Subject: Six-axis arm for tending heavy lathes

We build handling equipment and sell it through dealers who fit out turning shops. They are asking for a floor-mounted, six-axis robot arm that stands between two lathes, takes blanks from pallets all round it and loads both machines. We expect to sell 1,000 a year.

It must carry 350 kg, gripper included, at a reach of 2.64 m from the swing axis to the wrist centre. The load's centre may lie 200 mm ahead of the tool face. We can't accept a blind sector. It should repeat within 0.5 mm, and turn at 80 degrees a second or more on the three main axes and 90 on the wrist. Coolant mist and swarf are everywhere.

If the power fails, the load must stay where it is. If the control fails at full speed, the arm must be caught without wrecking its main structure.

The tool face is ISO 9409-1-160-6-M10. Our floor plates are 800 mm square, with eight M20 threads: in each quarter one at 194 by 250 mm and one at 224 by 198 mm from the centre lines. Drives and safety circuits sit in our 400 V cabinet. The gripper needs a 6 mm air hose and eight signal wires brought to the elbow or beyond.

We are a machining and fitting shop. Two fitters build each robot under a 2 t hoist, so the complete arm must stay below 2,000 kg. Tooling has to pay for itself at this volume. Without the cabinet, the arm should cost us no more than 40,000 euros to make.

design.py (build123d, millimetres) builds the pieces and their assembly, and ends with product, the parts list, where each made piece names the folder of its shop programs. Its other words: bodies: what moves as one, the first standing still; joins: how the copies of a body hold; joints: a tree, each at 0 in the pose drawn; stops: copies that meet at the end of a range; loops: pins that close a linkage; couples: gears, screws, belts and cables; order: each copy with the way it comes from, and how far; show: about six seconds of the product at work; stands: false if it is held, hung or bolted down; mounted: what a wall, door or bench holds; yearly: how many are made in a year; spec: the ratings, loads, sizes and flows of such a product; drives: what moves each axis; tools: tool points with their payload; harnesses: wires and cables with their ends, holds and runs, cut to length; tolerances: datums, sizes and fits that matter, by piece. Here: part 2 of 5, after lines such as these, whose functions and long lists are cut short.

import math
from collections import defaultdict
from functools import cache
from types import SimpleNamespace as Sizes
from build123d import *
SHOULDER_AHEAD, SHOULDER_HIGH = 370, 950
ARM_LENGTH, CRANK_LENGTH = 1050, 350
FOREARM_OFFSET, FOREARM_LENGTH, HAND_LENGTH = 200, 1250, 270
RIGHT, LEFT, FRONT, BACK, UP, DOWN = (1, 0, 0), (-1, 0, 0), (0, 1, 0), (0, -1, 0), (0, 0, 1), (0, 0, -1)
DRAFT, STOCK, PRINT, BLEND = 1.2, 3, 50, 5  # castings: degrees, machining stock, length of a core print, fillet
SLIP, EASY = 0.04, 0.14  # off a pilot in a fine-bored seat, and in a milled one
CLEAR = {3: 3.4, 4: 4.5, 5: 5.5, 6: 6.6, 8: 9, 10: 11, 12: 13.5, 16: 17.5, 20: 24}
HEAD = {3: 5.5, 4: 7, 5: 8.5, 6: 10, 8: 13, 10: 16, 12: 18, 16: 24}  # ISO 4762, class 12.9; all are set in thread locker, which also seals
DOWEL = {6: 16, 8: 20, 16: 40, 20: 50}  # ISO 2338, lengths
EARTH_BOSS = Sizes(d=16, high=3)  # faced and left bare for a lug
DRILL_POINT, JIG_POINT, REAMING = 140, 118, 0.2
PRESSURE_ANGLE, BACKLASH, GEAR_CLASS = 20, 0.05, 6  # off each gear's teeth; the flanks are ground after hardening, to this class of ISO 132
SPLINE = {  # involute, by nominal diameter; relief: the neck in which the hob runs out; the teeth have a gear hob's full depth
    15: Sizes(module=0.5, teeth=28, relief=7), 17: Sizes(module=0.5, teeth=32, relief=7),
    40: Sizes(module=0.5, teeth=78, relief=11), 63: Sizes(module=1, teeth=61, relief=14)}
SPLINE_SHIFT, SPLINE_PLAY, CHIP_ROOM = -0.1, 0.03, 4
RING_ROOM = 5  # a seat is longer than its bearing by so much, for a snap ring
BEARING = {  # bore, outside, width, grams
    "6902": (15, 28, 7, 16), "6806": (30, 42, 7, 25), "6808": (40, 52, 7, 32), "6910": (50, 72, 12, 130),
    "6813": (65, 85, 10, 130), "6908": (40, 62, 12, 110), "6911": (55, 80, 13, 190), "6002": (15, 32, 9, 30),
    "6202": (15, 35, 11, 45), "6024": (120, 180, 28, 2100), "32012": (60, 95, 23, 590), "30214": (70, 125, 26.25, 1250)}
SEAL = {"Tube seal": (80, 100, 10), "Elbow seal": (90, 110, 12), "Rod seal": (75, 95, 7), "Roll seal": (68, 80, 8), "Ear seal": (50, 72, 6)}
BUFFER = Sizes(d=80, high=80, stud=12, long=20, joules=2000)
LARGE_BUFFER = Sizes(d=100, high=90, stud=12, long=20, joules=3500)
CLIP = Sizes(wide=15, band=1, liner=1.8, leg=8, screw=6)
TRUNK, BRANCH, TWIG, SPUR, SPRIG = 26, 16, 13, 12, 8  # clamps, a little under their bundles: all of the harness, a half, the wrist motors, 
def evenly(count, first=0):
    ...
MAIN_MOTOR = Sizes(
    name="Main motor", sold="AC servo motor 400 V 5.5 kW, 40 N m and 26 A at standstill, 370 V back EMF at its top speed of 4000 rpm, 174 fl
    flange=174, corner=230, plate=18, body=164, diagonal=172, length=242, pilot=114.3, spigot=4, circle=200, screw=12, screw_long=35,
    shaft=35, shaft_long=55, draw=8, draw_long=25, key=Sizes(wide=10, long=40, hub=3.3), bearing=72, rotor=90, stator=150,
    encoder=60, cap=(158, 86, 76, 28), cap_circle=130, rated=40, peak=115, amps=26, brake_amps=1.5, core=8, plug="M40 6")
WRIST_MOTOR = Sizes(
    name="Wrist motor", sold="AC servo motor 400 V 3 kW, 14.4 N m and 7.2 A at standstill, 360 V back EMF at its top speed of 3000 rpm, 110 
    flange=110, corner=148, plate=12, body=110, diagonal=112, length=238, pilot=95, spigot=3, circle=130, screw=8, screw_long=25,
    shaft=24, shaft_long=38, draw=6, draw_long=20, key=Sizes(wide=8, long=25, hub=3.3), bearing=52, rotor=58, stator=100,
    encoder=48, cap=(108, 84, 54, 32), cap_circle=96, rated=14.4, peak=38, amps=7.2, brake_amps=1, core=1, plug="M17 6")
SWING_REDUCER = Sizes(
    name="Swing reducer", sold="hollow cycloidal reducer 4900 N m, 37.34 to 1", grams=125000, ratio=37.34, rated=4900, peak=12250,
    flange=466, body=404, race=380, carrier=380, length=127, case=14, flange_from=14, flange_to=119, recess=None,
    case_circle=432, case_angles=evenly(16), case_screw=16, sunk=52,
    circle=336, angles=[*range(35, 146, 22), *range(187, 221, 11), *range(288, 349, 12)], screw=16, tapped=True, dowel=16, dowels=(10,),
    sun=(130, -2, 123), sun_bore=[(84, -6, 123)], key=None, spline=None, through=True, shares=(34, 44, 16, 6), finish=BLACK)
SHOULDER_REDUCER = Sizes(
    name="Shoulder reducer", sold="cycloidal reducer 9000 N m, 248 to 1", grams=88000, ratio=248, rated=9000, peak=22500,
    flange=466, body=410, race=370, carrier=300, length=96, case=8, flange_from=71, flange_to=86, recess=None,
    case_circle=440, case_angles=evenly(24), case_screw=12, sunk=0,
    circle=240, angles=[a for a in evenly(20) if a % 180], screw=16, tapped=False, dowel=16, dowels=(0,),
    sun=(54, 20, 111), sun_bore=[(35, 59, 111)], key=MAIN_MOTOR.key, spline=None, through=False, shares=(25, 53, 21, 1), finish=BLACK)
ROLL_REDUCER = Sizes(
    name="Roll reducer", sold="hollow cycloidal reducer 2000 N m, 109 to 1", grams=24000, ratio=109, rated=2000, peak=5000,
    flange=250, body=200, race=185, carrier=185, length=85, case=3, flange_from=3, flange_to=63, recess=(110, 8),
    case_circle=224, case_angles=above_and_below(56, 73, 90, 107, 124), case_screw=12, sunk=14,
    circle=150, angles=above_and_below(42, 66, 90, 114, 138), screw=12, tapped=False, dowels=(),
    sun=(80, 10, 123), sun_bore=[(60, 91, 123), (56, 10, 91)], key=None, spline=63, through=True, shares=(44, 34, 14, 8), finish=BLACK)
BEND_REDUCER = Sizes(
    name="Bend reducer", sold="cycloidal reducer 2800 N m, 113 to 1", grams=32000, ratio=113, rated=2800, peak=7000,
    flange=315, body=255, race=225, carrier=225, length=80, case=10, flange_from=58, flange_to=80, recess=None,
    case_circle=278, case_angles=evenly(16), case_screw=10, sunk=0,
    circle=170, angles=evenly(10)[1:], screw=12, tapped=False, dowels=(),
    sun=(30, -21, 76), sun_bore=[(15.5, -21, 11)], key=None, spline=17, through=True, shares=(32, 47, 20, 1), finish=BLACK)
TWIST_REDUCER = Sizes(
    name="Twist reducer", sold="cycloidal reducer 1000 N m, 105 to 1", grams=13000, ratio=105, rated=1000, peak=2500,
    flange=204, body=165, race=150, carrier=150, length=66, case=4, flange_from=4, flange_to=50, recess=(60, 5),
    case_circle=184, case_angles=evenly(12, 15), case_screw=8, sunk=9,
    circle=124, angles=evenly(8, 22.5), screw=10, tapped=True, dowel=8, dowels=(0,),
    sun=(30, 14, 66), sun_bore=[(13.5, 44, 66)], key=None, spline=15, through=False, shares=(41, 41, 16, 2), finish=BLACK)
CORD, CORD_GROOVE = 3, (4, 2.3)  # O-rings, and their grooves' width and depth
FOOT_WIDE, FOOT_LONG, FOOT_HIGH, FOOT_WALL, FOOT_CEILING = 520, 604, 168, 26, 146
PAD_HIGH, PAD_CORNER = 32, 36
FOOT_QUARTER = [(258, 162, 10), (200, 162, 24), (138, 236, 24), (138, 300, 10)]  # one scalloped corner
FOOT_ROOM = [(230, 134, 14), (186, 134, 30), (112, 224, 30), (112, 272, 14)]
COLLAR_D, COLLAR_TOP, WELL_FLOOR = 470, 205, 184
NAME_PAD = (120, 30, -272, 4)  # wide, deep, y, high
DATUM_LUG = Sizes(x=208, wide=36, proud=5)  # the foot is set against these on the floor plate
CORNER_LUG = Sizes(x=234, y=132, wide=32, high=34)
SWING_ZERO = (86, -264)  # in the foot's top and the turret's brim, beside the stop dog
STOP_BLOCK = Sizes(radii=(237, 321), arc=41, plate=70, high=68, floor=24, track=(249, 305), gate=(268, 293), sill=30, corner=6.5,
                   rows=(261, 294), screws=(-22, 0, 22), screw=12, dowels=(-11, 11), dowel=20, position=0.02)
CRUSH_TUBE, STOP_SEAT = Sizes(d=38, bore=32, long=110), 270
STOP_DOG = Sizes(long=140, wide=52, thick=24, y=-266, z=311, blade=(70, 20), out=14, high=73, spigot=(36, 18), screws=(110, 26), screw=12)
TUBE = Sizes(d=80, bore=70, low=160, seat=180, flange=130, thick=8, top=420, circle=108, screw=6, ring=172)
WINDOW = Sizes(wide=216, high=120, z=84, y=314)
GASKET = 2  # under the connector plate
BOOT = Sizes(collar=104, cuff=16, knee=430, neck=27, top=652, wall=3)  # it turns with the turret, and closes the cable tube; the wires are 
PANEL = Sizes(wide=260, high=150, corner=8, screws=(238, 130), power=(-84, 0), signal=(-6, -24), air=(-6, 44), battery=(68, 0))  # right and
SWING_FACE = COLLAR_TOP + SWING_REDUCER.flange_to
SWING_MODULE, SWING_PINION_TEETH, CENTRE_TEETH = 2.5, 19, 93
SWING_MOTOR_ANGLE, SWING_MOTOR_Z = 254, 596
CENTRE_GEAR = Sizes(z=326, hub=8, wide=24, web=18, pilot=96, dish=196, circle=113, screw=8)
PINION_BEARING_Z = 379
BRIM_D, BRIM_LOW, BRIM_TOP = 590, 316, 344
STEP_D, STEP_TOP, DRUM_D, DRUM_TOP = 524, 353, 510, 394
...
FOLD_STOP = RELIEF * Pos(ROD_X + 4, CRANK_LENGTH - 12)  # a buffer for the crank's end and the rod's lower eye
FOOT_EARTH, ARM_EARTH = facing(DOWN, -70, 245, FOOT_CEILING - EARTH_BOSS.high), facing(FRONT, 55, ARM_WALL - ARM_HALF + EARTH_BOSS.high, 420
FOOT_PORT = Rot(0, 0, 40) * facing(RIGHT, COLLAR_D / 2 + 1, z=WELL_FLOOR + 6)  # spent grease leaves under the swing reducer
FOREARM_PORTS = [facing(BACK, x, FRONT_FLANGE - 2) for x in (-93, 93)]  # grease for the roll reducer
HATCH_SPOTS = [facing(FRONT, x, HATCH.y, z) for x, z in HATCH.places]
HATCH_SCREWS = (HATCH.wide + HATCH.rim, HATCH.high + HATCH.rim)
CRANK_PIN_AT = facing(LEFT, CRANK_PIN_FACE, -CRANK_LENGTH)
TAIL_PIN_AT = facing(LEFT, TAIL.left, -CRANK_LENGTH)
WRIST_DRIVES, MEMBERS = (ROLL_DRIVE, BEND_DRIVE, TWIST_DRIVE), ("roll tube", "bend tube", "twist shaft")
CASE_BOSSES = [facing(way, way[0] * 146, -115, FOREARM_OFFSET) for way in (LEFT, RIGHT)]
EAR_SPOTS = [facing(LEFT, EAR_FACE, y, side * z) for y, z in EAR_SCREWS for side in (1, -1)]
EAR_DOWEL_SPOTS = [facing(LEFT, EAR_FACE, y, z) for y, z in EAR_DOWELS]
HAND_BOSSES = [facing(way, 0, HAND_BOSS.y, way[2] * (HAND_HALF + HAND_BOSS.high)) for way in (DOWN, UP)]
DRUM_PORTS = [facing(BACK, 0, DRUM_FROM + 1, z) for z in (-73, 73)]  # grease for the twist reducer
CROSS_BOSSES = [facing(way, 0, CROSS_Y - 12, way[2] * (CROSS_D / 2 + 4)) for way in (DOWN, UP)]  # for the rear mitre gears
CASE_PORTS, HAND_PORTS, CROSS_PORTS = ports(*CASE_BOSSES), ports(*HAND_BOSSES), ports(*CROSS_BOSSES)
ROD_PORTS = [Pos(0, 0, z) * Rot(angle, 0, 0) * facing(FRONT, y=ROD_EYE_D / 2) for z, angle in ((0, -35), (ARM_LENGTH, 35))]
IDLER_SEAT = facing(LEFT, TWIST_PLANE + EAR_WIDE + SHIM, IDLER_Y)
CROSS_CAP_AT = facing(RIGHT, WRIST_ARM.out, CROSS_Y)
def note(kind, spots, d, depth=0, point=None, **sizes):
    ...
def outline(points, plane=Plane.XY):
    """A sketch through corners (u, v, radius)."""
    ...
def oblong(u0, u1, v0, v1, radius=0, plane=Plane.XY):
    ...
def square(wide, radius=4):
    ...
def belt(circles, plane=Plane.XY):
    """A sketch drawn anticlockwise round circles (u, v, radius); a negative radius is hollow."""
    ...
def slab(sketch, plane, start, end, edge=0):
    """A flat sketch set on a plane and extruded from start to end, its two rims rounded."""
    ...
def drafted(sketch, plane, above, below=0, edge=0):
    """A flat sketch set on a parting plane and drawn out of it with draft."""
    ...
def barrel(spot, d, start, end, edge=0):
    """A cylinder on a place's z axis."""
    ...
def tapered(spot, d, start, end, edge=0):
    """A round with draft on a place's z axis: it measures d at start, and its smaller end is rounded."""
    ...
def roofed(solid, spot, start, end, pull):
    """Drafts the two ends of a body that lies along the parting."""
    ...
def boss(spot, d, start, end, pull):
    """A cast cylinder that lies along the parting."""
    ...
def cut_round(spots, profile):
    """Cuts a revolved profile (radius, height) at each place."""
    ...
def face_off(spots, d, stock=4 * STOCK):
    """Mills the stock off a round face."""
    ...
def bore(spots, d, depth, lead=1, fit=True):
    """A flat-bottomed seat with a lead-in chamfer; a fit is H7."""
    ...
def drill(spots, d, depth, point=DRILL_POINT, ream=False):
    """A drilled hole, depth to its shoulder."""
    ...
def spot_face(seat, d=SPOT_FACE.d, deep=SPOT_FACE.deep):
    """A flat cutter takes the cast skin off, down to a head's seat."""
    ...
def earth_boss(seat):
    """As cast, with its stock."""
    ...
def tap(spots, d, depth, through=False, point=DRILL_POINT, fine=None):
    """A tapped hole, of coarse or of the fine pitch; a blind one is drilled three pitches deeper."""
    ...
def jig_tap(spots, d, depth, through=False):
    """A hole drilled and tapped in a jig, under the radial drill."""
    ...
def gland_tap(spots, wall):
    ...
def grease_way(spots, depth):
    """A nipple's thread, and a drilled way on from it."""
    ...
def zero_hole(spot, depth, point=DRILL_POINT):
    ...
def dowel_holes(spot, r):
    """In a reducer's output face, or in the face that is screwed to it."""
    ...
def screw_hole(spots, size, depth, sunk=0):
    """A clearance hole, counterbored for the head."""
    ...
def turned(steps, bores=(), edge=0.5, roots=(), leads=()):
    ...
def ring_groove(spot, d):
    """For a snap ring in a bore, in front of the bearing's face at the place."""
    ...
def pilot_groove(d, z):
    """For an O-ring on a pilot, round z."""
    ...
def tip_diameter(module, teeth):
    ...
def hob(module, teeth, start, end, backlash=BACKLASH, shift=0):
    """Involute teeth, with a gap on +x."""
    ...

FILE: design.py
def splined_bore(size, start, end):
    """Broached along z, with a tooth on +x."""
    s, angle = SPLINE[size], math.radians(PRESSURE_ANGLE)
    pitch, side = s.module * s.teeth / 2, []
    for radius in (pitch - 0.6 * s.module, pitch + 0.2 * s.module, size / 2):
        rolled = math.acos(pitch * math.cos(angle) / radius)
        half = (math.pi / 2 + 2 * SPLINE_SHIFT * math.tan(angle)) / s.teeth + math.tan(angle) - angle - math.tan(rolled) + rolled
        side.append((radius, math.degrees(half + SPLINE_PLAY / 2 / radius)))
    space = [(radius, -half) for radius, half in side] + side[::-1]
    corners = [tuple(Vector(radius, 0).rotate(Axis.Z, middle + half))[:2] for middle in evenly(s.teeth, 180 / s.teeth) for radius, half in space]
    note("splined bore", [Pos()], size, corners=corners, start=start, end=end)
    add(slab(outline([(*corner, 0) for corner in corners]), Plane.XY, start, end), mode=Mode.SUBTRACT)


def blend(shape, radius=BLEND):
    """Adds a shape to a casting, with a fillet where the two meet."""
    add(shape)
    fillet(edges(Select.NEW), radius)


def cast(outside, rooms):
    add(outside)
    for room in rooms:
        add(room, mode=Mode.SUBTRACT)


# ================================================================ castings: the outside with its stock, the cored rooms, the machined piece
def all_round(quarter):
    half = quarter + [(-x, y, r) for x, y, r in quarter[::-1]]
    return half + [(-x, -y, r) for x, y, r in half]


@cache
def foot_outside():
    floor = Plane.XY.offset(-STOCK)
    wide, deep, y, high = NAME_PAD
    with BuildPart() as foot:
        add(drafted(oblong(-FOOT_WIDE / 2, FOOT_WIDE / 2, -FOOT_LONG / 2, FOOT_LONG / 2, PAD_CORNER), floor, PAD_HIGH + STOCK))
        blend(drafted(outline(all_round(FOOT_QUARTER)), floor, FOOT_HIGH + STOCK, edge=4))
        with BuildSketch(Plane.XY.offset(FOOT_HIGH)):
            Circle(COLLAR_D / 2 + 1)
        extrude(amount=COLLAR_TOP + STOCK - FOOT_HIGH, taper=DRAFT)
        fillet([e for e in foot.edges().filter_by(GeomType.CIRCLE) if abs(e.radius - COLLAR_D / 2 - 1) < 0.01], 5)
        add(drafted(oblong(-wide / 2, wide / 2, y - deep / 2, y + deep / 2, 4), Plane.XY.offset(FOOT_HIGH), high))
        for lug in corners_of(Pos(), 2 * DATUM_LUG.x, FOOT_LONG + 2 * DATUM_LUG.proud - DATUM_LUG.wide):
            add(lug * drafted(square(DATUM_LUG.wide), floor, PAD_HIGH + STOCK))
        add(drafted(square(CORNER_LUG.wide), Plane((CORNER_LUG.x, CORNER_LUG.y, FOOT_HIGH)), CORNER_LUG.high))
        add(drafted(oblong(-STOP_SEAT / 2, STOP_SEAT / 2, COLLAR_D / 2 - 60, WINDOW.y - 4, 4), floor, COLLAR_TOP + 2 * STOCK))
        add(slab(oblong(-PANEL.wide / 2, PANEL.wide / 2, -PANEL.high / 2, PANEL.high / 2, PANEL.corner), Plane(PANEL_AT), -FOOT_WALL, STOCK - GASKET))
    return foot.part


@cache
def foot_rooms():
    with BuildPart() as room:
        add(drafted(outline(all_round(FOOT_ROOM)), Plane.XY.offset(-STOCK), FOOT_CEILING + STOCK, PRINT, edge=8))
        add(barrel(Pos(), TUBE.d - 2 * STOCK, 0, COLLAR_TOP))
        add(barrel(Pos(), SWING_REDUCER.body - 2 * STOCK, WELL_FLOOR, COLLAR_TOP + PRINT, edge=6))
        add(slab(oblong(-WINDOW.wide / 2, WINDOW.wide / 2, -WINDOW.high / 2, WINDOW.high / 2, PANEL.corner), Plane(PANEL_AT), -2 * FOOT_WALL, PRINT))
        add(earth_boss(FOOT_EARTH), mode=Mode.SUBTRACT)
    return [room.part]


def make_foot():
    r, top = SWING_REDUCER, Pos(0, 0, COLLAR_TOP)
    with BuildPart() as foot:
        cast(foot_outside(), foot_rooms())
        split(bisect_by=Plane.XY)  # the sole
        drill(FLOOR_SPOTS, CLEAR[20], PAD_HIGH + STOCK + 1, point=JIG_POINT)
        bore(FLOOR_SPOTS, 40, 2, lead=0, fit=False)
        face_off([top], COLLAR_D + 6)
        split(bisect_by=Plane(top), keep=Keep.BOTTOM)  # the stop block's seat
        tap([STOP_BLOCK_AT * s for s in BLOCK_SCREWS], STOP_BLOCK.screw, 27)
        drill([STOP_BLOCK_AT * s for s in BLOCK_DOWELS], STOP_BLOCK.dowel, DOWEL[STOP_BLOCK.dowel] - STOP_BLOCK.floor + 3, ream=True)
        split(bisect_by=Plane(along(PANEL_AT, -GASKET)), keep=Keep.BOTTOM)  # the gasket's face
        zero_hole(Pos(*SWING_ZERO, FOOT_HIGH), 14)
        bore([top], r.body, r.length - r.flange_to + 1)
        bore([Pos(0, 0, WELL_FLOOR)], TUBE.flange + 4, WELL_FLOOR - TUBE.seat, lead=0, fit=False)
        bore([Pos(0, 0, TUBE.seat)], TUBE.d, TUBE.seat - FOOT_CEILING + 1)
        tap(circle_of(top, r.case_circle, r.case_angles), r.case_screw, 32)
        tap(TUBE_SPOTS, TUBE.screw, 14)
        tap(corners_of(along(PANEL_AT, -GASKET), *PANEL.screws), 6, 14)
        jig_tap([along(FOOT_EARTH, STOCK)], 6, 12 + STOCK)
        spot_face(FOOT_EARTH, EARTH_BOSS.d + 4, STOCK)
        jig_tap(BASE_FEET, 6, 12)
        grease_way([FOOT_PORT], (COLLAR_D - r.body) / 2 + 2 * STOCK)
    return foot.part


def guard(outer_d, angles, top):
    """A curved wall on the turret's drum, with draft."""
    outer, inner, lean = outer_d / 2, outer_d / 2 - GUARD_WALL - 4, (top - DRUM_TOP) * math.tan(math.radians(DRAFT))
    with BuildPart() as wall:
        section = outline([(inner, STEP_TOP, 0), (outer, STEP_TOP, 0), (outer, DRUM_TOP, 0), (outer - lean, top, 3), (inner + lean, top, 3), (inner, DRUM_TOP, 0)], Plane.XZ)
        revolve(section.rotate(Axis.Z, angles[0]), axis=Axis.Z, revolution_arc=angles[1] - angles[0])
    return wall.part


@cache
def turret_bay():
    return drafted(outline(BAY), Plane.YZ, CHEEK_IN, CHEEK_IN)


@cache
def leg_pockets():
    right = [drafted(outline(pocket), Plane.YZ.offset(CHEEK_IN), LEG_OUT - LEG_SKIN - CHEEK_IN, edge=8) for pocket in (LEG_POCKET, LEG_FRONT_POCKET)]
    return right + [pocket.mirror(Plane.YZ) for pocket in right]


def cheek():
    return tapered(along(SHOULDER * facing(RIGHT), 0, 90), CHEEK_D + 2 * (CHEEK_OUT - CHEEK_IN) * math.tan(math.radians(DRAFT)), CHEEK_IN, CHEEK_OUT, edge=5)


def buffer_seat(spot, d):
    """Corners (y, z, radius) a little over a buffer's seat, which is then struck flat."""
    return [(*tuple(end.position)[1:], 0) for end in circle_of(along(spot, 5), d + 16, (90, 270))]


def beside_web(corners):
    """A sketch in the parting through corners (along the balancer's seat, out of it, radius)."""
    return outline([(*tuple((BALANCER_SEAT * Pos(0, y, z)).position)[1:], radius) for y, z, radius in corners])


def balancer_channel():
    half = (TRUNNION_BLOCK.long + BALANCER_PAD.play) / 2
    return oblong(*BALANCER_PAD.run, -half, half, BALANCER_PAD.corner)


@cache
def turret_frame():
    """The legs, their cheeks and the web, before the bay is cored out of them."""
    with BuildPart() as frame:
        add(drafted(outline(LEG), Plane.YZ, LEG_OUT, LEG_OUT))
        for side in (1, -1):
            corner = Vector(side * LEG_OUT, LEG_BEVEL_TO, LEG[0][1])
            split(bisect_by=Plane(corner, z_dir=(corner - Vector(side * LEG_RIB, *LEG[0][:2])).cross(Vector(slope(90 - DRAFT))) * -side))
        blend(cheek())
        blend(cheek().mirror(Plane.YZ))
    return frame.part


@cache
def turret_outside():
    m, r, a, inside = MAIN_MOTOR, SHOULDER_REDUCER, APRON, INNER_D / 2 - GUARD_WALL
    with BuildPart() as apron:
        face = a.y + a.thick
        add(drafted(outline([(a.y + 20, a.low - 10, 0), (face, a.low, 20), (face, a.knee, 20), (*a.nose, 10), *sorted(buffer_seat(FRONT_STOPS[0], BUFFER.d))[::-1], (a.y + 20, a.nose[1], 0)]),
                    Plane.YZ, CHEEK_IN, CHEEK_IN))
        split(bisect_by=Plane(FRONT_STOPS[0]), keep=Keep.BOTTOM)
    with BuildPart() as block:
        low, high = sorted(buffer_seat(REAR_STOP, LARGE_BUFFER.d), key=lambda corner: corner[1])
        add(drafted(outline([low, (a.y + 20, low[1], 0), (a.y + 20, a.nose[1], 0), high]), Plane.YZ.offset(CHEEK_IN + 5), 0, CHEEK_IN + 5 - BACK_STOP.block))
        split(bisect_by=Plane(REAR_STOP), keep=Keep.BOTTOM)
    half, top, foot = BALANCER_PAD.long / 2, BALANCER_PAD.high, -BALANCER_PAD.foot
    with BuildPart() as legs:
        add(turret_frame())
        add(drafted(beside_web([(half, top, 6), (half + BALANCER_PAD.ramp, foot, 0), (-half - top, foot - top, 0), (-half, top, 6)]), Plane.YZ, LEG_RIB, LEG_RIB))
        add(turret_bay(), mode=Mode.SUBTRACT)
        add(barrel(Pos(), INNER_D, BRIM_LOW, SILL_TOP) & slab(square(2 * SHOULDER_HIGH), Plane.YZ, -CHEEK_IN, CHEEK_IN) - slab(square(BRIM_D), Plane.XY, DRUM_TOP, GUARD_TOP), mode=Mode.SUBTRACT)
        add(leg_pockets(), mode=Mode.SUBTRACT)
        add([apron.part, block.part])
        for way in (RIGHT, LEFT):
            axis = SHOULDER * facing(way)
            add(tapered(axis, r.flange - STOCK, CHEEK_OUT, SHOULDER_FACE + r.flange_from + STOCK, edge=3), mode=Mode.SUBTRACT)
            add(tapered(axis, r.body - STOCK, CHEEK_OUT, CHEEK_IN), mode=Mode.SUBTRACT)
            add(tapered(facing(way, 0, SLING_HOLE.y, SLING_HOLE.z), SLING_HOLE.d, LEG_OUT, LEG_OUT - LEG_SKIN), mode=Mode.SUBTRACT)
    with BuildPart() as turret:
        revolve(outline([(0, BRIM_LOW, 0), (DRUM_D / 2 - 10, BRIM_LOW, 0), (BRIM_D / 2, BRIM_LOW + BRIM_SLOPE, 0), (BRIM_D / 2, BRIM_TOP - BRIM_SLOPE / 2, 3),
                         (STEP_D / 2, BRIM_TOP + BRIM_SLOPE / 2, 3), (STEP_D / 2, STEP_TOP, 3), (DRUM_D / 2, STEP_TOP, 3), (DRUM_D / 2, DRUM_TOP, 0),
                         (inside + 1, DRUM_TOP, 0), (inside, TURRET_FLOOR, 6), (DOME_D / 2 + 4, TURRET_FLOOR, 0), (DOME_D / 2 - 10, DOME_TOP, 0),
                         (BOOT.collar / 2 + 0.4, DOME_TOP, 0), (BOOT.collar / 2, DOME_TOP + BOOT.cuff - 2, 0), (BOOT.collar / 2 - 2, DOME_TOP + BOOT.cuff, 0),
                         (0, DOME_TOP + BOOT.cuff, 0)], Plane.XZ).rotate(Axis.Z, 90), axis=Axis.Z)
        add([guard(INNER_D, (LEFT_GUARD[0], RIGHT_GUARD[0] + 2), SILL_TOP), guard(INNER_D, LEFT_GUARD, GUARD_TOP), guard(DRUM_D, RIGHT_GUARD, GUARD_TOP)])
        end, half = Vector(DRUM_D / 2 - GUARD_WALL / 2 - 3, 0).rotate(Axis.Z, RIGHT_GUARD[1] - 0.5), GUARD_WALL / 2 + 2.5
        add(drafted(belt([(end.X, end.Y, half), ((CHEEK_IN + LEG_RIB) / 2 + 2, LEG[0][0] + GUARD_WALL + 5, half)]), Plane.XY.offset(STEP_TOP), GUARD_TOP - 4 - STEP_TOP))
        add(drafted(oblong(inside + 1, DRUM_D / 2 - 4, 0, GUARD_WALL + 2), Plane.XY.rotated((0, 0, RIGHT_GUARD[0])).offset(STEP_TOP), SILL_TOP - 4 - STEP_TOP))
        add(tapered(SWING_MOTOR_AT, PEDESTAL_D, STEP_TOP, SWING_MOTOR_Z))
        blend(roofed(drafted(square(m.flange + 1, 20), Plane(along(SWING_MOTOR, 3 * STOCK)), 0, PEDESTAL_PLATE + 3 * STOCK), Pos(), 0, SWING_MOTOR_Z + 2 * STOCK, RIGHT))
        add([tapered(bolt, HEAD[16] + 10, SWING_MOTOR_Z - PEDESTAL_PLATE - TURRET_FLOOR, SWING_MOTOR_Z - BRIM_TOP) for bolt in TURRET_BOLTS[9:11]], mode=Mode.SUBTRACT)  # a key passes the motor's plate
        add(legs.part)
        dog = STOP_DOG
        add(drafted(oblong(dog.y - dog.wide / 2 - 2, dog.y + dog.wide / 2 + 2, dog.z - STOCK - 1, BRIM_LOW + 10), Plane.YZ, dog.long / 2 + 2, dog.long / 2 + 2) & barrel(Pos(), BRIM_D - 2, 0, BRIM_TOP))
    return turret.part

@cache
def turret_rooms():
    """Gear room and vaults, on one print under the drum; the pedestal's bore; the apron's window; the balancer's slot."""
    under, through, mouth = BRIM_LOW - PRINT, facing(FRONT, z=APRON.hole_z), APRON.nose[0] + 20
    with BuildSketch(Plane.XZ) as vault:
        (inner, outer), top = DRUM_ROOMS.radii, DRUM_ROOMS.top
        add(outline([(inner - 1, BRIM_LOW - 5, 0), (outer, BRIM_LOW - 5, 0), (outer - 1.5, top - 7, 0), (outer - 8, top, 0), (inner + 7, top, 0), (inner + 0.5, top - 7, 0)]))
    with BuildPart() as gears:
        add(tapered(Pos(), GEAR_ROOM_D + 2, BRIM_LOW, TURRET_FLOOR))
        chamfer(gears.edges().sort_by(Axis.Z)[-1], 3)
        add(tapered(Pos(), SWING_REDUCER.carrier - 2 * STOCK, BRIM_LOW, SWING_FACE - STOCK))
        add(tapered(Pos(), SEAL["Tube seal"][1] - 12, TURRET_FLOOR, DOME_TOP + BOOT.cuff))
        add(tapered(SWING_MOTOR_AT, BEARING["6911"][1] - 5, BRIM_LOW, DRUM_TOP + 10))
        for start, end in DRUM_ROOMS.angles:
            revolve(vault.sketch.rotate(Axis.Z, start), Axis.Z, end - start)
        add(roofed(tapered(Pos(), 2 * outer + 2, BRIM_LOW, under - 1), Pos(), under, BRIM_TOP, RIGHT))
    pedestal = tapered(SWING_MOTOR_AT, MAIN_MOTOR.pilot - 5, SWING_MOTOR_Z + PRINT, DRUM_TOP + 10)
    with BuildSketch() as window:
        RegularPolygon(APRON.hole / 2, 8)
    with BuildSketch() as slot:
        SlotOverall(BALANCER_SLOT.long, BALANCER_SLOT.wide, rotation=90)
    inner, outer = BALANCER_SLOT.run
    return [gears.part, pedestal, roofed(drafted(window.sketch, Plane(along(through, mouth + 5)), 0, mouth + 15 - APRON.y), through, 0, mouth, RIGHT),
            drafted(slot.sketch, Plane(along(BALANCER_SLOT_AT, outer)), 0, outer - inner)]


def make_turret():
    r, m, seal, bearing = SHOULDER_REDUCER, MAIN_MOTOR, SEAL["Tube seal"], BEARING["6911"]
    with BuildPart() as turret:
        cast(turret_outside(), turret_rooms())
        bore([facing(DOWN, z=BRIM_LOW)], SWING_REDUCER.carrier, SWING_FACE - BRIM_LOW)
        screw_hole([flipped(along(s, SWING_FACE - s.position.Z)) for s in TURRET_BOLTS], SWING_REDUCER.screw, TURRET_FLOOR - SWING_FACE)
        drill([flipped(s) for s in circle_of(Pos(0, 0, SWING_FACE), SWING_REDUCER.circle, SWING_REDUCER.dowels)], SWING_REDUCER.dowel, DOWEL[16] / 2 + 1, ream=True)
        split(bisect_by=Plane(STOP_DOG_AT), keep=Keep.BOTTOM)  # the stop dog's seat
        bore([STOP_DOG_AT], STOP_DOG.spigot[0], STOP_DOG.spigot[1] + 1)
        tap([STOP_DOG_AT * s for s in DOG_SCREWS], STOP_DOG.screw, 21)
        zero_hole(facing(DOWN, *SWING_ZERO, BRIM_LOW), BRIM_TOP - BRIM_LOW + 1)
        bore([facing(DOWN, z=TURRET_FLOOR)], seal[1], seal[2] + 4)
        bore([flipped(along(SWING_MOTOR_AT, SWING_FACE))], bearing[1], PINION_BEARING_Z + bearing[2] - SWING_FACE, lead=0.5)
        ring_groove(flipped(along(SWING_MOTOR_AT, PINION_BEARING_Z)), bearing[1])
        face_off([SWING_MOTOR], m.corner + 4)
        bore([SWING_MOTOR], m.pilot, m.spigot + 2)
        tap(circle_of(SWING_MOTOR, m.circle, evenly(4, 45)), m.screw, PEDESTAL_PLATE, through=True)
        drill([along(s, 2) for s in TURRET_BOLTS], HEAD[SWING_REDUCER.screw] + 2, 2, point=180)
        for way in (RIGHT, LEFT):
            axis, seat = SHOULDER * facing(way), SHOULDER_FACE + r.flange_from
            bore([along(axis, CHEEK_OUT)], r.flange, CHEEK_OUT - seat)
            bore([along(axis, seat)], r.body, seat - CHEEK_IN + 1)
            tap(circle_of(along(axis, seat), r.case_circle, r.case_angles), r.case_screw, seat - CHEEK_IN, through=True)
            tap(keeper_spots(along(axis, seat)), KEEPERS.screw, 22)
        for spot in (ARM_ZERO, CRANK_ZERO):
            zero_hole(along(SHOULDER * spot, LEG_OUT), LEG_OUT - CHEEK_IN + 1)
        add(slab(balancer_channel(), Plane(BALANCER_SEAT), 0, 2 * BALANCER_PAD.high), mode=Mode.SUBTRACT)
        tap([block * s for block in TRUNNION_BLOCKS for s in TRUNNION_SCREWS], TRUNNION_BLOCK.screw, 20)
        jig_tap([*FRONT_STOPS, REAR_STOP], BUFFER.stud, BUFFER.long + 3)
        drill([Rot(0, 0, a) * facing(RIGHT, DRUM_D / 2, z=DRAINS.z) for a in DRAINS.angles], DRAINS.d, DRUM_D / 2 - CHEEK_IN + 2, point=JIG_POINT)
        spot_face(TURRET_PORTS[1])
        jig_tap(TURRET_PORTS, 6, DOME_TOP - TURRET_FLOOR, through=True)
        jig_tap(BRACKET_FEET + [clip_screw(*hold) for hold in TURRET_HOLDS], CLIP.screw, 12)
    return turret.part


def crank_relief(right, grow=0):
    """The room behind the bevel on the lower arm's left flank."""
    return slab(oblong(-BOSS_FACE, right, HUB_D / 2, ARM_LENGTH / 2), Plane(RELIEF), -grow, ARM_RELIEF) & slab(oblong(-HUB_D, -2 + grow, 0, ARM_LENGTH), Plane.YZ, -BOSS_FACE, right)


def pad_recess(grow):
    """The stop pad's room, with the wall under and beside it."""
    p = ARM_PAD
    return slab(oblong(-p.wide / 2 - p.room - grow, BOSS_FACE, -p.long / 2 - grow, 2 * p.long), Plane(PAD_SPOT), -1.5 * grow, 2 * p.thick, edge=grow / 2)


def back_stop_lug():
    """Its face is radial, and a ramp behind it leads the blow into the root flange."""
    top = BACK_STOP.radius + LARGE_BUFFER.d / 2 - 5
    ramp = outline([(0, ROOT_STEP.d / 2 - 20, 0), (150, 140, 0), (168, 168, 0), (35, top, 20), (0, top, 4)])
    return Rot(-BACK_STOP.angle - STOP.lean, 0, 0) * slab(ramp, Plane.YZ, BACK_STOP.left, BACK_STOP.right)


def balancer_lug():
    """It swells from the hub's left wall, and is deepest at the parting, so that it draws."""
    _, y, z = BALANCER_PIN_AT.position
    side = belt([(0, 0, HUB_D / 2 - 10), (0, z - 2, BALANCER_PIN.lug), (y, z, BALANCER_PIN.lug)])
    return roofed(slab(side, Plane.YZ, HUB_LEFT - 1, HUB_SLOT.left + 1), facing(RIGHT), HUB_LEFT, HUB_SLOT.left, FRONT)


@cache
def lower_arm_outside():
    axis, lug, pad = facing(RIGHT), HUB_LUG, ARM_PAD
    with BuildSketch() as seat:  # widens the flank under the fold buffer
        with Locations((FOLD_STOP.position.X + 4, FOLD_STOP.position.Z + 6)):
            Circle(LARGE_BUFFER.d / 2 + 6)
    with BuildPart() as arm:
        add(drafted(outline(ARM_FRONT), Plane.XZ, HUB_D / 2, HUB_D / 2))
        add(slab(outline(ARM_SIDE), Plane.YZ, -BOSS_FACE, BOSS_FACE), mode=Mode.INTERSECT)
        add(drafted(seat.sketch, Plane.XZ, ARM_HALF - 10, ARM_HALF / 3, edge=10))
        add(crank_relief(0) - drafted(oblong(HUB_LEFT, ROOT_FROM, 0, ARM_LENGTH), Plane.XZ, HUB_D / 2), mode=Mode.SUBTRACT)
        add(slab(outline(ARM_CROWN + PAD_SEAT), Plane.YZ, -FORK_IN - 5, FORK_IN + 5))
        add(slab(outline(ARM_HOOD), Plane.YZ, -FORK_IN - 5, 0) & drafted(oblong(-BOSS_FACE, pad.x - pad.wide / 2 - pad.room, 0, ARM_LENGTH), Plane.XZ, ARM_HALF, ARM_HALF))
        add(slab(outline(ARM_SCALLOP), Plane.YZ, -FORK_IN - 30, ROD_X) - drafted(oblong(-BOSS_FACE, SCALLOP_X, 0, ARM_LENGTH), Plane.XZ, HUB_D / 2), mode=Mode.SUBTRACT)
        blend(boss(axis, HUB_D, HUB_LEFT, ROOT_FROM + 20, FRONT), 2)
        add(boss(axis, ROOT_STEP.d, ROOT_FROM, ROOT_FACE, FRONT))
        add(boss(axis, ROOT_D, ROOT_STEP.x, ROOT_FACE + STOCK + 4, FRONT))
        for way in (RIGHT, LEFT):
            add(boss(facing(way, z=ARM_LENGTH), BOSS_D, FORK_IN, BOSS_FACE + STOCK + 2, FRONT))
        add(drafted(oblong(HUB_LEFT, lug.right, lug.low, lug.high, 8), Plane.XZ, lug.out))
        add(drafted(oblong(HUB_LEFT, lug.right, lug.step_low, 0, 8), Plane.XZ, lug.step_out))
        add([back_stop_lug(), balancer_lug()])
        for x, z in HATCH.places:
            wide, high = HATCH.wide / 2 + HATCH.rim, HATCH.high / 2 + HATCH.rim
            blend(drafted(oblong(x - wide, x + wide, z - high, z + high, 14), Plane.XZ.offset(ARM_WALL - ARM_HALF), 0, HATCH.y - ARM_HALF + ARM_WALL), 2)
    return arm.part


@cache
def lower_arm_prints():
    """The openings through which the core stands out."""
    slot, top = HUB_SLOT, ARM_TOP_HOLE
    with BuildPart() as mouth:
        add(boss(facing(RIGHT), HUB_D + PRINT, slot.left, slot.right, FRONT))
        split(bisect_by=Plane((0, 0, slot.z), z_dir=slope(90 + slot.tilt)), keep=Keep.BOTTOM)
    prints = [mouth.part, boss(facing(RIGHT), BEARING["6024"][1] - 16, HUB_LEFT - PRINT, HUB_ROOM[0] + 10, FRONT),
              boss(facing(RIGHT), ROOT_EYE, HUB_ROOM[1] - 10, ROOT_FACE + PRINT, FRONT),
              drafted(oblong(top.x - top.wide / 2, top.x + top.wide / 2, CROWN_TOP - 2 * ARM_WALL, CROWN_TOP + PRINT, 6), Plane.XZ, top.rear, top.front)]
    prints += [boss(facing(RIGHT, z=z), ARM_EYE_D, -BOSS_FACE, BOSS_FACE, FRONT) for z in ARM_EYES]
    prints.append(boss(facing(RIGHT, z=ARM_LENGTH), SEAL["Elbow seal"][1] - 2 * STOCK, -BOSS_FACE - PRINT, BOSS_FACE + PRINT, FRONT))
    for x, z in HATCH.places:
        prints.append(drafted(oblong(x - HATCH.wide / 2, x + HATCH.wide / 2, z - HATCH.high / 2, z + HATCH.high / 2, 20), Plane.XZ.offset(-70), 0, 70))
    return prints


@cache
def lower_arm_rooms():
    with BuildPart() as room:
        add(slab(outline(ARM_ROOM_FRONT), Plane.XZ, -HUB_D / 2, HUB_D / 2))
        add(slab(outline(ARM_ROOM_SIDE), Plane.YZ, -BOSS_FACE, BOSS_FACE), mode=Mode.INTERSECT)
        add(crank_relief(HUB_LEFT + ARM_WALL + 2, ARM_WALL), mode=Mode.SUBTRACT)
        add(pad_recess(ARM_WALL), mode=Mode.SUBTRACT)
        add(barrel(facing(RIGHT), HUB_D - 2 * ARM_WALL, *HUB_ROOM))
        for opening in lower_arm_prints():
            add(opening)
        for spot in POST_CLIPS:  # posts for the harness clips
            add(barrel(spot * Pos(10, 0), 40, -ARM_HALF, 0, edge=3), mode=Mode.SUBTRACT)
        add(earth_boss(ARM_EARTH), mode=Mode.SUBTRACT)
    return [room.part]


def make_lower_arm():
    r, axis = SHOULDER_REDUCER, facing(RIGHT)
    with BuildPart() as arm:
        cast(lower_arm_outside(), lower_arm_rooms())
        face_off([along(axis, ROOT_FACE)], ROOT_D + 6)
        bore([along(axis, ROOT_FACE)], r.carrier, ROOT_FACE - SHOULDER_FACE)
        tap(circle_of(along(axis, SHOULDER_FACE), r.circle, r.angles), r.screw, SHOULDER_FACE - HUB_ROOM[1], through=True)
        dowel_holes(along(axis, SHOULDER_FACE), r)
        zero_hole(along(ARM_ZERO, BACK_STOP.right), 16)
        bore([facing(LEFT, HUB_LEFT)], BEARING["6024"][1], SUPPORT_X + BEARING["6024"][2] + 1 - HUB_LEFT, lead=3)  # the bearing floats; the reducers locate arm and crank
        for way in (RIGHT, LEFT):
            face = along(facing(way, z=ARM_LENGTH), BOSS_FACE)
            face_off([face], BOSS_D + 6)
            bore([face], BEARING["30214"][1], BOSS_FACE - ELBOW_SHAFT.bearing + 2)
            bore([along(face, ELBOW_SHAFT.bearing - 2 - BOSS_FACE)], SEAL["Elbow seal"][1], ELBOW_SHAFT.bearing - FORK_IN)
            tap(circle_of(face, ELBOW_CAP.circle, evenly(6)), ELBOW_CAP.screw, 18)
        pilot, deep = BALANCER_PIN.pilot
        face_off([BALANCER_PIN_AT], BALANCER_PIN.collar + 6)
        bore([BALANCER_PIN_AT], pilot, deep + 1)
        tap([along(BALANCER_PIN_AT, -deep - 1)], BALANCER_PIN.screw, HUB_SLOT.left - BALANCER_PIN.seat - deep - 1, through=True)
        jig_tap([PAD_SPOT * s for s in PAD_SCREWS], ARM_PAD.screw, 19)
        jig_tap([FOLD_STOP], LARGE_BUFFER.stud, ARM_WALL, through=True)
        spot_face(ARM_EARTH, EARTH_BOSS.d + 4, STOCK)
        jig_tap([ARM_EARTH] + [clip_screw(BRANCH, s) for s in POST_CLIPS], CLIP.screw, 12)
        jig_tap([s for hatch in HATCH_SPOTS for s in corners_of(hatch, *HATCH_SCREWS)], HATCH.screw, 12)
    return arm.part


@cache
def crank_outside():
    web = CRANK_WEB
    with BuildPart() as crank:
        for left, right in CRANK_EARS:
            add(drafted(oblong(left, right, -CRANK_LENGTH - 2 * CRANK_END_R, 2 * CRANK_HUB_R), Plane.XY, CRANK_HUB_R + 5, CRANK_HUB_R + 5))
        add(slab(belt([(0, 0, CRANK_HUB_R), (-CRANK_LENGTH, 0, CRANK_END_R)]), Plane.YZ, -CHEEK_IN, 0), mode=Mode.INTERSECT)
        blend(drafted(oblong(CRANK_EARS[0][1] - 5, CRANK_EARS[1][0] + 5, web.y - web.thick / 2, web.y + web.thick / 2), Plane.XY, web.above, web.below))
        add(boss(facing(RIGHT), CRANK_D, CRANK_EARS[0][0], CRANK_DISC_IN, UP))
        blend(boss(facing(RIGHT), TRUNNION_D, -SHOULDER_FACE, SUPPORT_X + BEARING["6024"][2] + STOCK + 1, UP))
    return crank.part


@cache
def crank_rooms():
    return [boss(facing(RIGHT), TRUNNION_CORE, -ROOT_FACE - PRINT, PRINT, UP),
            boss(facing(RIGHT, y=-CRANK_LENGTH), SEAL["Rod seal"][0] - 2 * STOCK, -ROOT_FACE - PRINT, 0, UP)]


def spigot(spot, d, length, clear, stock=0, lead=1):
    """A journal milled on a boss, with a lead-in."""
    note("spigot", [spot], d, length, clear=clear, stock=stock, lead=lead)
    mouth = [(d / 2 - lead, 0), (d / 2, -lead)] if lead else [(d / 2, stock)]
    cut_round([spot], [*mouth, (d / 2, -length), (clear / 2, -length), (clear / 2, stock)])


def make_crank():
    r, axis, (journal, _, wide, _) = SHOULDER_REDUCER, facing(LEFT), BEARING["6024"]
    with BuildPart() as crank:
        cast(crank_outside(), crank_rooms())
        drill([facing(LEFT, CRANK_EARS[0][0], CRANK_EYE_Y, z) for z in CRANK_EYES], CLEAR[20], CRANK_EARS[1][1] - CRANK_EARS[0][0] + 1, point=JIG_POINT)  # sling holes
        face_off([along(axis, ROOT_FACE)], r.body + 10)
        bore([along(axis, ROOT_FACE)], r.carrier, ROOT_FACE - SHOULDER_FACE)
        tap(circle_of(along(axis, SHOULDER_FACE), r.circle, r.angles), r.screw, SHOULDER_FACE + CRANK_DISC_IN, through=True)
        dowel_holes(along(axis, SHOULDER_FACE), r)
        zero_hole(along(CRANK_ZERO, -CRANK_EARS[0][0]), 16)
        face_off([CRANK_PIN_AT], CRANK_PIN.flange + 5)
        bore([CRANK_PIN_AT], SEAL["Rod seal"][0], CRANK_EARS[1][1] - CRANK_PIN_FACE + 1)
        tap(circle_of(CRANK_PIN_AT, CRANK_PIN.circle, evenly(4, 45)), CRANK_PIN.screw, CRANK_EARS[0][1] - CRANK_PIN_FACE, through=True)
        face_off([facing(RIGHT, SUPPORT_X + wide)], TRUNNION_D + 6)
        spigot(facing(RIGHT, SUPPORT_X + wide), journal, wide, TRUNNION_D + 2)
    return crank.part


@cache
def rod_outside():
    eye, half, (flute, deep) = ROD_EYE_D / 2, ROD_DEEP / 2, ROD_FLUTE
    side = [(eye - 14, 30, 0), (half, ROD_NECK, 0), (half, ARM_LENGTH - ROD_NECK, 0), (eye - 14, ARM_LENGTH - 30, 0)]
    with BuildPart() as rod:
        add(drafted(outline(side + [(-y, z, r) for y, z, r in side[::-1]]), Plane.YZ, ROD_WIDE / 2, ROD_WIDE / 2, edge=3))
        for way in (RIGHT, LEFT):
            with BuildSketch(Plane(along(facing(way, z=ARM_LENGTH / 2), ROD_WIDE / 2))):
                SlotOverall(ARM_LENGTH - ROD_EYE_D - 20, flute, rotation=90)
            extrude(amount=-deep, taper=20, mode=Mode.SUBTRACT)
        for z in (0, ARM_LENGTH):
            with BuildSketch(mode=Mode.PRIVATE) as ring:
                with Locations((0, z)):
                    Circle(eye)
            blend(drafted(ring.sketch, Plane.YZ, ROD_EYE_WIDE / 2 + STOCK, ROD_EYE_WIDE / 2 + STOCK))
    return rod.part


@cache
def rod_rooms():
    return [barrel(facing(RIGHT, z=z), BEARING["32012"][1] - 14, -ROD_EYE_WIDE, ROD_EYE_WIDE) for z in (0, ARM_LENGTH)]


def make_rod():
    seat = BEARING["32012"][1]
    with BuildPart() as rod:
        cast(rod_outside(), rod_rooms())
        for way in (RIGHT, LEFT):
            eyes = [along(facing(way, z=z), ROD_EYE_WIDE / 2) for z in (0, ARM_LENGTH)]
            face_off(eyes, ROD_EYE_D + 6)
            bore(eyes, seat, (ROD_EYE_WIDE - ROD_RIB) / 2)
        bore([facing(RIGHT, ROD_RIB / 2, z=z) for z in (0, ARM_LENGTH)], seat - 8, ROD_RIB + 1, lead=0, fit=False)
        grease_way(ROD_PORTS, (ROD_EYE_D - seat) / 2 + 5)
    return rod.part


def gear_case(grow):
    """The outline round the three wrist pinions and the gears between them, seen from behind."""
    lobes = [(motor_line(d).position, WRIST_MOTOR.pilot / 2 + grow) for d in (BEND_DRIVE, ROLL_DRIVE, TWIST_DRIVE)]
    return belt([(p.X, p.Z, radius) for p, radius in lobes] + [(0, FOREARM_OFFSET, JOINT_PILOT / 2 - 1 + grow)])


@cache
def elbow_housing_outside():
    line, rear, tip = facing(FRONT, z=FOREARM_OFFSET), MOTOR_FACE - STOCK - 2, WRIST_MOTOR.corner / 2 + 4
    top, side = motor_line(ROLL_DRIVE).position.Z, motor_line(BEND_DRIVE).position.X
    half = [(side, FOREARM_OFFSET - tip, 8), (side + tip, FOREARM_OFFSET, 8)]
    plate = outline([(0, FOREARM_OFFSET - tip - 4, 0), *half, (0, top + tip, 8), *[(-x, z, r) for x, z, r in half[::-1]]])
    with BuildPart() as housing:
        add(roofed(slab(plate, Plane.XZ, 0, -rear + 1), line, rear, MOTOR_FACE + MOTOR_WALL + 2, RIGHT))
        blend(roofed(slab(gear_case(CASE_WALL), Plane.XZ, 0, -rear + 1), line, rear, CASE_FRONT, RIGHT))
        blend(barrel(line, NECK_D, CASE_FRONT - 20, JOINT_FACE - 10))
        blend(boss(line, JOINT_D, JOINT_FACE - JOINT_THICK, JOINT_FACE + STOCK + 2, RIGHT))
        plan = slab(outline(TAIL_PLAN), Plane.XY, -TAIL.half - 1, TAIL.half + 1, edge=6)
        add(housing_cheeks() - (housing_gap() - plan))
        add(plan & drafted(outline(TAIL_SIDE), Plane.YZ, HOUSING_OUT, HOUSING_OUT))
        add(drafted(outline(BRIDGE), Plane.YZ, HOUSING_OUT, HOUSING_OUT) & slab(outline(BRIDGE_PLAN), Plane.XY, 0, FOREARM_OFFSET))
        for way, socket in zip((LEFT, RIGHT), ELBOW_SHAFT.sockets):
            add(tapered(facing(way), HOUSING_HUB.d + 2, HOUSING_OUT - 10, HOUSING_HUB.inner, edge=5))
            add(tapered(facing(way), HOUSING_HUB.pad, HOUSING_OUT - 10, HOUSING_FACE + STOCK))
            add(tapered(facing(way), socket - 2 * STOCK, HOUSING_FACE + STOCK, HOUSING_HUB.inner), mode=Mode.SUBTRACT)
            add(tapered(facing(way, y=-CRANK_LENGTH), TAIL_PIN.spigot - 2 * STOCK + 1, TAIL.right, 0), mode=Mode.SUBTRACT)
        for port in CASE_BOSSES:
            with Locations(port):
                Cone(16, 11, 16, align=(Align.CENTER, Align.CENTER, Align.MAX))
        lug = SERVICE_LUG
        add(drafted(oblong(lug.y - lug.root, lug.y, lug.z - lug.high / 2, lug.z + lug.high / 2, 6), Plane.YZ, 0, -lug.out, edge=2))
    return housing.part


@cache
def housing_cheeks():
    return drafted(belt(HOUSING_SIDE), Plane.YZ, HOUSING_OUT, HOUSING_OUT)


@cache
def housing_gap():
    return drafted(outline(HOUSING_GAP), Plane.YZ, HOUSING_IN, HOUSING_IN)

@cache
def elbow_housing_rooms():
    """The gear room with its four prints, and the boxes of tail and bridge with their three."""
    line, wall, front = facing(FRONT, z=FOREARM_OFFSET), MOTOR_FACE + MOTOR_WALL, CASE_FRONT - CASE_WALL - 3
    with BuildPart() as gears:
        add(drafted(gear_case(1), Plane.XZ.offset(-wall - 8), 8, front - wall - 8, edge=4))
        add(roofed(tapered(along(line, 0, 45), JOINT_PILOT - 2 * STOCK, front - 10, JOINT_FACE + PRINT + 1), line, wall, JOINT_FACE + PRINT, RIGHT))
        for drive in WRIST_DRIVES:
            add(tapered(motor_line(drive), WRIST_MOTOR.pilot - 2 * STOCK + 1, wall + 4, MOTOR_FACE - PRINT / 2))
    with BuildPart() as boxes:
        for (start, thickest, end), side in TAIL_CORES:
            add(drafted(outline(side), Plane.YZ.offset(thickest), end - thickest, thickest - start, edge=8))
        add([tapered(facing(RIGHT, y=TAIL.hole_y), TAIL.hole, TAIL_CORES[0][0][1], end) for end in (-PRINT, TAIL.right + PRINT)])
    return [gears.part, boxes.part]


def make_elbow_housing():
    m, joint = WRIST_MOTOR, facing(FRONT, y=JOINT_FACE, z=FOREARM_OFFSET)
    with BuildPart() as housing:
        cast(elbow_housing_outside(), elbow_housing_rooms())
        face_off([joint], JOINT_D + 3)
        bore([joint], JOINT_PILOT + 2 * CORD_GROOVE[0], CORD_GROOVE[1], lead=0, fit=False)  # for the O-ring
        bore([along(joint, -CORD_GROOVE[1])], JOINT_PILOT, JOINT_SPIGOT, lead=0.5)
        tap(circle_of(joint, JOINT_CIRCLE, evenly(12, 15)), JOINT_SCREW, JOINT_THICK, through=True)
        seats = [flipped(motor_line(drive, MOTOR_FACE)) for drive in WRIST_DRIVES]
        face_off(seats, m.corner + 6)
        bore(seats, m.pilot, MOTOR_WALL + 5)
        tap([s for seat in seats for s in circle_of(seat, m.circle, evenly(4))], m.screw, 15)  # blind, as grease lies behind the wall
        for way, socket in zip((LEFT, RIGHT), ELBOW_SHAFT.sockets):
            face = along(facing(way), HOUSING_FACE)
            face_off([face], HOUSING_HUB.pad + 4)
            bore([face], socket, HOUSING_FACE - HOUSING_HUB.inner + 1)
        face_off([TAIL_PIN_AT], TAIL_PIN.flange + 6)
        bore([TAIL_PIN_AT], TAIL_PIN.spigot, TAIL.right - TAIL.left + 1)
        tap(circle_of(TAIL_PIN_AT, TAIL_PIN.circle, evenly(6, 30)), TAIL_PIN.screw, 30)
        spot_face(CASE_PORTS[1])
        jig_tap(CASE_PORTS, 6, 19, through=True)
        jig_tap([clip_screw(*hold) for hold in HOUSING_HOLDS], CLIP.screw, 12)
        gland_tap(SERVICE_SPOTS, SERVICE_LUG.thick)
    return housing.part


@cache
def forearm_outside():
    line = facing(FRONT)
    wide, long, top = FOREARM_PAD
    root = JOINT_FACE + JOINT_THICK
    with BuildPart() as forearm:
        revolve(outline([(0, root - 10, 0), (NECK_D / 2, root - 10, 0), (NECK_D / 2, root + 10, 10), (FOREARM_D / 2, root + 70, 100), (FOREARM_D / 2, COLLAR_FROM, 10),
                         (FOREARM_COLLAR / 2, COLLAR_FROM + 15, 10), (FOREARM_COLLAR / 2, FRONT_FLANGE + 10, 0), (0, FRONT_FLANGE + 10, 0)]).rotate(Axis.Y, 90), axis=Axis.Y)
        blend(boss(line, JOINT_D, JOINT_FACE - STOCK - 2, root + STOCK + 1, UP))
        add(boss(line, JOINT_PILOT + 2 * STOCK, JOINT_FACE - JOINT_SPIGOT - STOCK - 1, JOINT_FACE + 10, UP))
        add(boss(line, SNOUT_D, SNOUT_FACE - STOCK - 1, JOINT_FACE, UP))
        blend(boss(line, ROLL_REDUCER.flange, FRONT_FLANGE - 2, FOREARM_FACE + STOCK + 2, UP))
        for y in FOREARM_PADS:
            blend(drafted(oblong(-wide / 2, wide / 2, y - long / 2, y + long / 2, 6), Plane.XY.offset(FOREARM_BORE / 2), top - FOREARM_BORE / 2))
    return forearm.part


@cache
def forearm_rooms():
    r, line = ROLL_REDUCER, facing(FRONT)
    floor = FOREARM_LENGTH + WRIST_FACE - r.length
    with BuildPart() as room:
        add(boss(line, SNOUT_CORE, ROLL_DRIVE.y - PRINT, JOINT_THICK + 30, UP))
        add(barrel(line, FOREARM_BORE, JOINT_FACE + 10, ROLL_STEADY - 4, edge=10))
        add(barrel(line, BEARING["6813"][1] - 2 * STOCK, ROLL_STEADY - 10, floor))
        add(barrel(line, FOREARM_BORE, ROLL_STEADY + BEARING["6813"][2] + 4, floor - 16, edge=10))
        add(barrel(line, SEAL["Tube seal"][1] - 10, floor - 30, floor + 30))
        add(boss(line, r.body - 2 * STOCK, floor + STOCK - 1, floor + 2 * PRINT, UP))
    return [room.part]


def make_forearm():
    r, (_, seat, wide, _), (_, seal, lip) = ROLL_REDUCER, BEARING["6813"], SEAL["Roll seal"]
    nose, joint, front = facing(BACK, y=SNOUT_FACE), facing(BACK, y=JOINT_FACE), facing(FRONT, y=FOREARM_FACE)
    with BuildPart() as forearm:
        cast(forearm_outside(), forearm_rooms())
        face_off([nose], SNOUT_D + 6)
        bore([nose], seat, RING_ROOM + wide, lead=0.5)
        ring_groove(along(nose, -RING_ROOM), seat)
        bore([along(nose, -RING_ROOM - wide)], seal, lip + 1, lead=0.5)
        spigot(along(joint, JOINT_SPIGOT), SNOUT_D + 2, 0, JOINT_PILOT + 10, stock=2 * STOCK, lead=0)
        spigot(along(joint, JOINT_SPIGOT), JOINT_PILOT - EASY, JOINT_SPIGOT, JOINT_D + 4)
        add(barrel(flipped(joint), 2 * JOINT_D, JOINT_THICK, JOINT_THICK + UNDER_HEADS.wide) - barrel(flipped(joint), UNDER_HEADS.d, 0, 2 * JOINT_THICK), mode=Mode.SUBTRACT)
        face_off([front], r.flange + 6)
        bore([front], r.body, r.length - r.flange_to + 1)
        bore([along(front, r.flange_to - r.length - 1)], SEAL["Tube seal"][1], SEAL["Tube seal"][2] + 8)
        bore([facing(FRONT, y=ROLL_STEADY + wide + 4)], seat, wide + 9, lead=0.5)  # the front bearing floats in it
        screw_hole(circle_of(joint, JOINT_CIRCLE, evenly(12, 15)), JOINT_SCREW, JOINT_THICK + 2 * STOCK)
        tap(circle_of(front, r.case_circle, r.case_angles), r.case_screw, 27)
        jig_tap([Pos(x, y, FOREARM_PAD[2]) for y in FOREARM_PADS for x in (-16, 16)], 8, 11)  # for the user's equipment
        jig_tap(FOREARM_PORTS, 6, 19, through=True)
        zero_hole(facing(RIGHT, r.flange / 2, (FRONT_FLANGE + FOREARM_FACE) / 2), 12, JIG_POINT)  # a gauge with two pins reaches from here to the wrist
    return forearm.part


def ear_outline():
    return belt([(0, 0, EAR_R), (CROSS_Y, 0, EAR_REAR_R)])


@cache
def wrist_body_outside():
    axis, seat, out = facing(RIGHT), BEND_FACE + BEND_REDUCER.flange_from, EAR_FACE - STOCK - 2
    with BuildSketch() as box:
        add(oblong(CROSS_Y, CROSS_NOSE.y, -CROSS_D / 2, CROSS_D / 2))
        fillet(box.vertices().group_by(Axis.X)[-1], 12)
        Circle(CROSS_NOSE.clear / 2, mode=Mode.SUBTRACT)
        fillet(box.vertices().filter_by(lambda v: abs(math.hypot(v.X, v.Y) - CROSS_NOSE.clear / 2) < 0.01), 12)
        with Locations((CROSS_Y, 0)):
            Circle(CROSS_D / 2)
    with BuildPart() as arm:
        add(roofed(slab(belt(WRIST_ARM_SIDE), Plane.YZ, 0, 2 * seat), axis, RING_IN, WRIST_ARM.out + STOCK, UP))
        blend(boss(axis, BEND_REDUCER.flange, RING_STEP - 5, seat + STOCK + 3, UP))
        blend(slab(box.sketch, Plane.YZ, EAR_FLOOR, RING_STEP), WRIST_ARM.root)
        add(drafted(oblong(EAR_FACE, seat + 14, WRIST_FACE + 2, RING_LIP_D, 35), Plane.XY, RING_LIP_D, RING_LIP_D), mode=Mode.INTERSECT)
    with BuildPart() as body:
        add(roofed(slab(ear_outline(), Plane.YZ, out - 1, 0), axis, out, EAR_IN, UP))
        add(barrel(facing(FRONT), CROSS_D - 4, WRIST_FACE + 10, CROSS_Y))
        add(boss(facing(FRONT), WRIST_FLANGE_D, WRIST_FACE - STOCK - 2, WRIST_FACE + WRIST_FLANGE, UP))
        add(arm.part)
        pad, middle = EAR_PAD, (EAR_FACE + EAR_IN) / 2
        add(drafted(oblong(middle - pad.wide / 2, middle + pad.wide / 2, pad.y - pad.long / 2, pad.y + pad.long / 2, 5), Plane.XY, pad.top))
        for port in CROSS_BOSSES:
            with Locations(port):
                Cone(16, 11, 16, align=(Align.CENTER, Align.CENTER, Align.MAX))
    return body.part


@cache
def wrist_body_rooms():
    with BuildPart() as bevels:
        add(barrel(facing(RIGHT, y=CROSS_Y), CROSS_ROOM + 2, *CROSS_ROOM_X, edge=4))
        add(boss(facing(FRONT), CROSS_ROOM - 1, WRIST_FACE - PRINT, CROSS_Y - 30, UP))
        add(slab(oblong(CROSS_Y - 35, CROSS_Y, 1.5 - CROSS_ROOM / 2, CROSS_ROOM / 2 - 1.5), Plane.YZ, -20, 20))  # the large mitre gear passes here
    gears = slab(belt([(0, 0, EAR_ROOM_R), (CROSS_Y, 0, EAR_ROOM_R)]), Plane.YZ, EAR_FACE - PRINT, EAR_FLOOR - 2, edge=2)
    gears -= barrel(IDLER_SEAT, 2 * SPINDLE, -10, STOCK)
    return [bevels.part, roofed(gears, facing(RIGHT), EAR_FACE - PRINT + 10, 0, UP),
            boss(facing(RIGHT), BEND_REDUCER.body - 2 * STOCK, RING_IN - 20, RING_STEP + 2 * PRINT, UP)]


def make_wrist_body():
    r, rear = BEND_REDUCER, facing(BACK, y=WRIST_FACE)
    seat = facing(RIGHT, BEND_FACE + r.flange_from)
    with BuildPart() as body:
        cast(wrist_body_outside(), wrist_body_rooms())
        split(bisect_by=Plane.YZ.offset(EAR_FACE))  # the cover's face
        floors = [facing(LEFT, EAR_FLOOR, y) for y in (0, CROSS_Y)]
        face_off(floors, CARRIER_FLANGE.d + 4)
        bore(floors, BEARING["6910"][0], CROSS_ROOM_X[0] - EAR_FLOOR + 1, lead=0.5)
        tap([s for floor in floors for s in circle_of(floor, CARRIER_FLANGE.circle, evenly(4, 45))], CARRIER_FLANGE.screw, 6.5)
        face_off([IDLER_SEAT], 2 * SPINDLE + 6)
        drill([IDLER_SEAT], SPINDLE, EAR_IN - IDLER_SEAT.position.X + 2, ream=True)
        zero_hole(facing(LEFT, EAR_FACE, *BEND_ZERO), EAR_IN - EAR_FACE + 1)
        zero_hole(facing(RIGHT, WRIST_ARM.out + STOCK, WRIST_FACE + 23), 12)
        tap(EAR_SPOTS, 5, 10)
        drill(EAR_DOWEL_SPOTS, 6, 10, ream=True)
        face_off([seat], r.flange + 4)
        bore([seat], r.body, seat.position.X - RING_IN + WRIST_ARM.root / 2)
        tap(circle_of(seat, r.case_circle, r.case_angles), r.case_screw, 22)
        face_off([CROSS_CAP_AT], CROSS_CAP.d + 4)
        bore([CROSS_CAP_AT], CROSS_CAP.spigot, WRIST_ARM.out - CROSS_ROOM_X[1] + 1)
        tap(circle_of(CROSS_CAP_AT, CROSS_CAP.circle, evenly(4, 45)), CROSS_CAP.screw, 12)
        face_off([rear], WRIST_FLANGE_D + 6)
        bore([rear], RING_SEAT, CROSS_Y - LARGE_BEVEL.end - WRIST_FACE, lead=0.5)
        tap(circle_of(rear, ROLL_REDUCER.circle, ROLL_REDUCER.angles), ROLL_REDUCER.screw, 23)
        spot_face(CROSS_PORTS[1])
        jig_tap(CROSS_PORTS, 6, 18, through=True)
    return body.part


@cache
def tilting_housing_outside():
    face = TWIST_FACE - TWIST_REDUCER.flange_to
    with BuildPart() as housing:
        add(drafted(oblong(HAND_LEFT, -HAND_LEFT + 4, -2 * HAND_HALF, DRUM_FROM + 10), Plane.XY, HAND_HALF + 5, HAND_HALF + 5))
        add(slab(belt([(0, 0, HAND_HALF), (face, 0, HAND_HALF)]), Plane.YZ, -BEND_FACE, BEND_FACE), mode=Mode.INTERSECT)
        blend(boss(facing(RIGHT), HAND_FLANGE.d, HAND_FLANGE.inner, HAND_FLANGE.face + STOCK + 2, UP))
        blend(boss(facing(FRONT), TWIST_REDUCER.flange, DRUM_FROM, face + STOCK + 2, UP))
        blend(boss(facing(RIGHT), HAND_NOSE.d, HAND_NOSE.x - STOCK - 1, 0, UP))
        for port in HAND_BOSSES:
            with Locations(port):
                Cone(HAND_BOSS.d / 2 + 2, HAND_BOSS.d / 2, 2 * HAND_BOSS.high, align=(Align.CENTER, Align.CENTER, Align.MAX))
    return housing.part


@cache
def tilting_housing_rooms():
    with BuildPart() as room:
        add(boss(facing(RIGHT), HAND_FLANGE.eye, -HAND_ROOM / 2 - 0.5, HAND_FLANGE.face + PRINT, UP))
        add(barrel(facing(FRONT), HAND_ROOM, 0, DRUM_FLOOR + 20))
        add(boss(facing(FRONT), TWIST_REDUCER.body - 2 * STOCK, DRUM_FLOOR + STOCK, TWIST_FACE, UP))
    return [room.part]


def make_tilting_housing():
    r, flange = TWIST_REDUCER, facing(RIGHT, HAND_FLANGE.face)
    drum, floor = facing(FRONT, y=TWIST_FACE - r.flange_to), facing(FRONT, y=DRUM_FLOOR)
    with BuildPart() as housing:
        cast(tilting_housing_outside(), tilting_housing_rooms())
        face_off([flange], HAND_FLANGE.d + 4)
        bore([flange], BEND_REDUCER.carrier, HAND_FLANGE.face - BEND_FACE)
        tap(circle_of(facing(RIGHT, BEND_FACE), BEND_REDUCER.circle, BEND_REDUCER.angles), BEND_REDUCER.screw, BEND_FACE - HAND_FLANGE.inner, through=True)
        face_off([facing(LEFT, HAND_NOSE.x)], HAND_NOSE.d + 4)
        bore([facing(LEFT, HAND_NOSE.x)], BEARING["6910"][1], -SMALL_BEVEL.end - HAND_NOSE.x)  # for the bearing, and the seal outside it
        zero_hole(facing(LEFT, HAND_LEFT, *BEND_ZERO), 12)
        bore([facing(LEFT, -SMALL_BEVEL.end)], BEARING["6910"][1] - 6, 5, lead=0, fit=False)
        face_off([drum], r.flange + 4)
        bore([drum], r.body, drum.position.Y - DRUM_FLOOR)
        bore([floor], QUILL.pilot, QUILL.pilot_long + 1)
        tap(circle_of(drum, r.case_circle, r.case_angles), r.case_screw, 21)
        tap(circle_of(floor, QUILL.circle, QUILL.angles), QUILL.screw, 12)
        spot_face(HAND_PORTS[1])
        jig_tap(HAND_PORTS, 6, HAND_HALF + HAND_BOSS.high - HAND_ROOM / 2, through=True)
        jig_tap(DRUM_PORTS, 6, DRUM_FLOOR - DRUM_FROM, through=True)
    return housing.part


# ================================================================ turned pieces of axes 1 to 3
def make_cable_tube():
    with BuildPart() as tube:
        turned([(TUBE.d - SLIP, TUBE.low, TUBE.seat), (TUBE.flange, TUBE.seat, TUBE.seat + TUBE.thick), (TUBE.d, TUBE.seat, TUBE.top)],
               [(TUBE.bore, TUBE.low, TUBE.top)], edge=1.5)
        pilot_groove(TUBE.d, TUBE.ring)
        screw_hole([flipped(s) for s in TUBE_SPOTS], TUBE.screw, TUBE.thick)
    return tube.part


def make_centre_gear():
    g = CENTRE_GEAR
    top = g.hub + g.wide
    with BuildPart() as gear:
        turned([(SWING_REDUCER.sun[0], 0, g.hub), (tip_diameter(SWING_MODULE, CENTRE_TEETH), g.hub, top)], [(g.pilot, 0, top), (g.dish, g.web, top)])
        screw_hole(circle_of(Pos(0, 0, g.web), g.circle, evenly(6)), g.screw, g.web)
        hob(SWING_MODULE, CENTRE_TEETH, g.hub, top)
    return gear.part
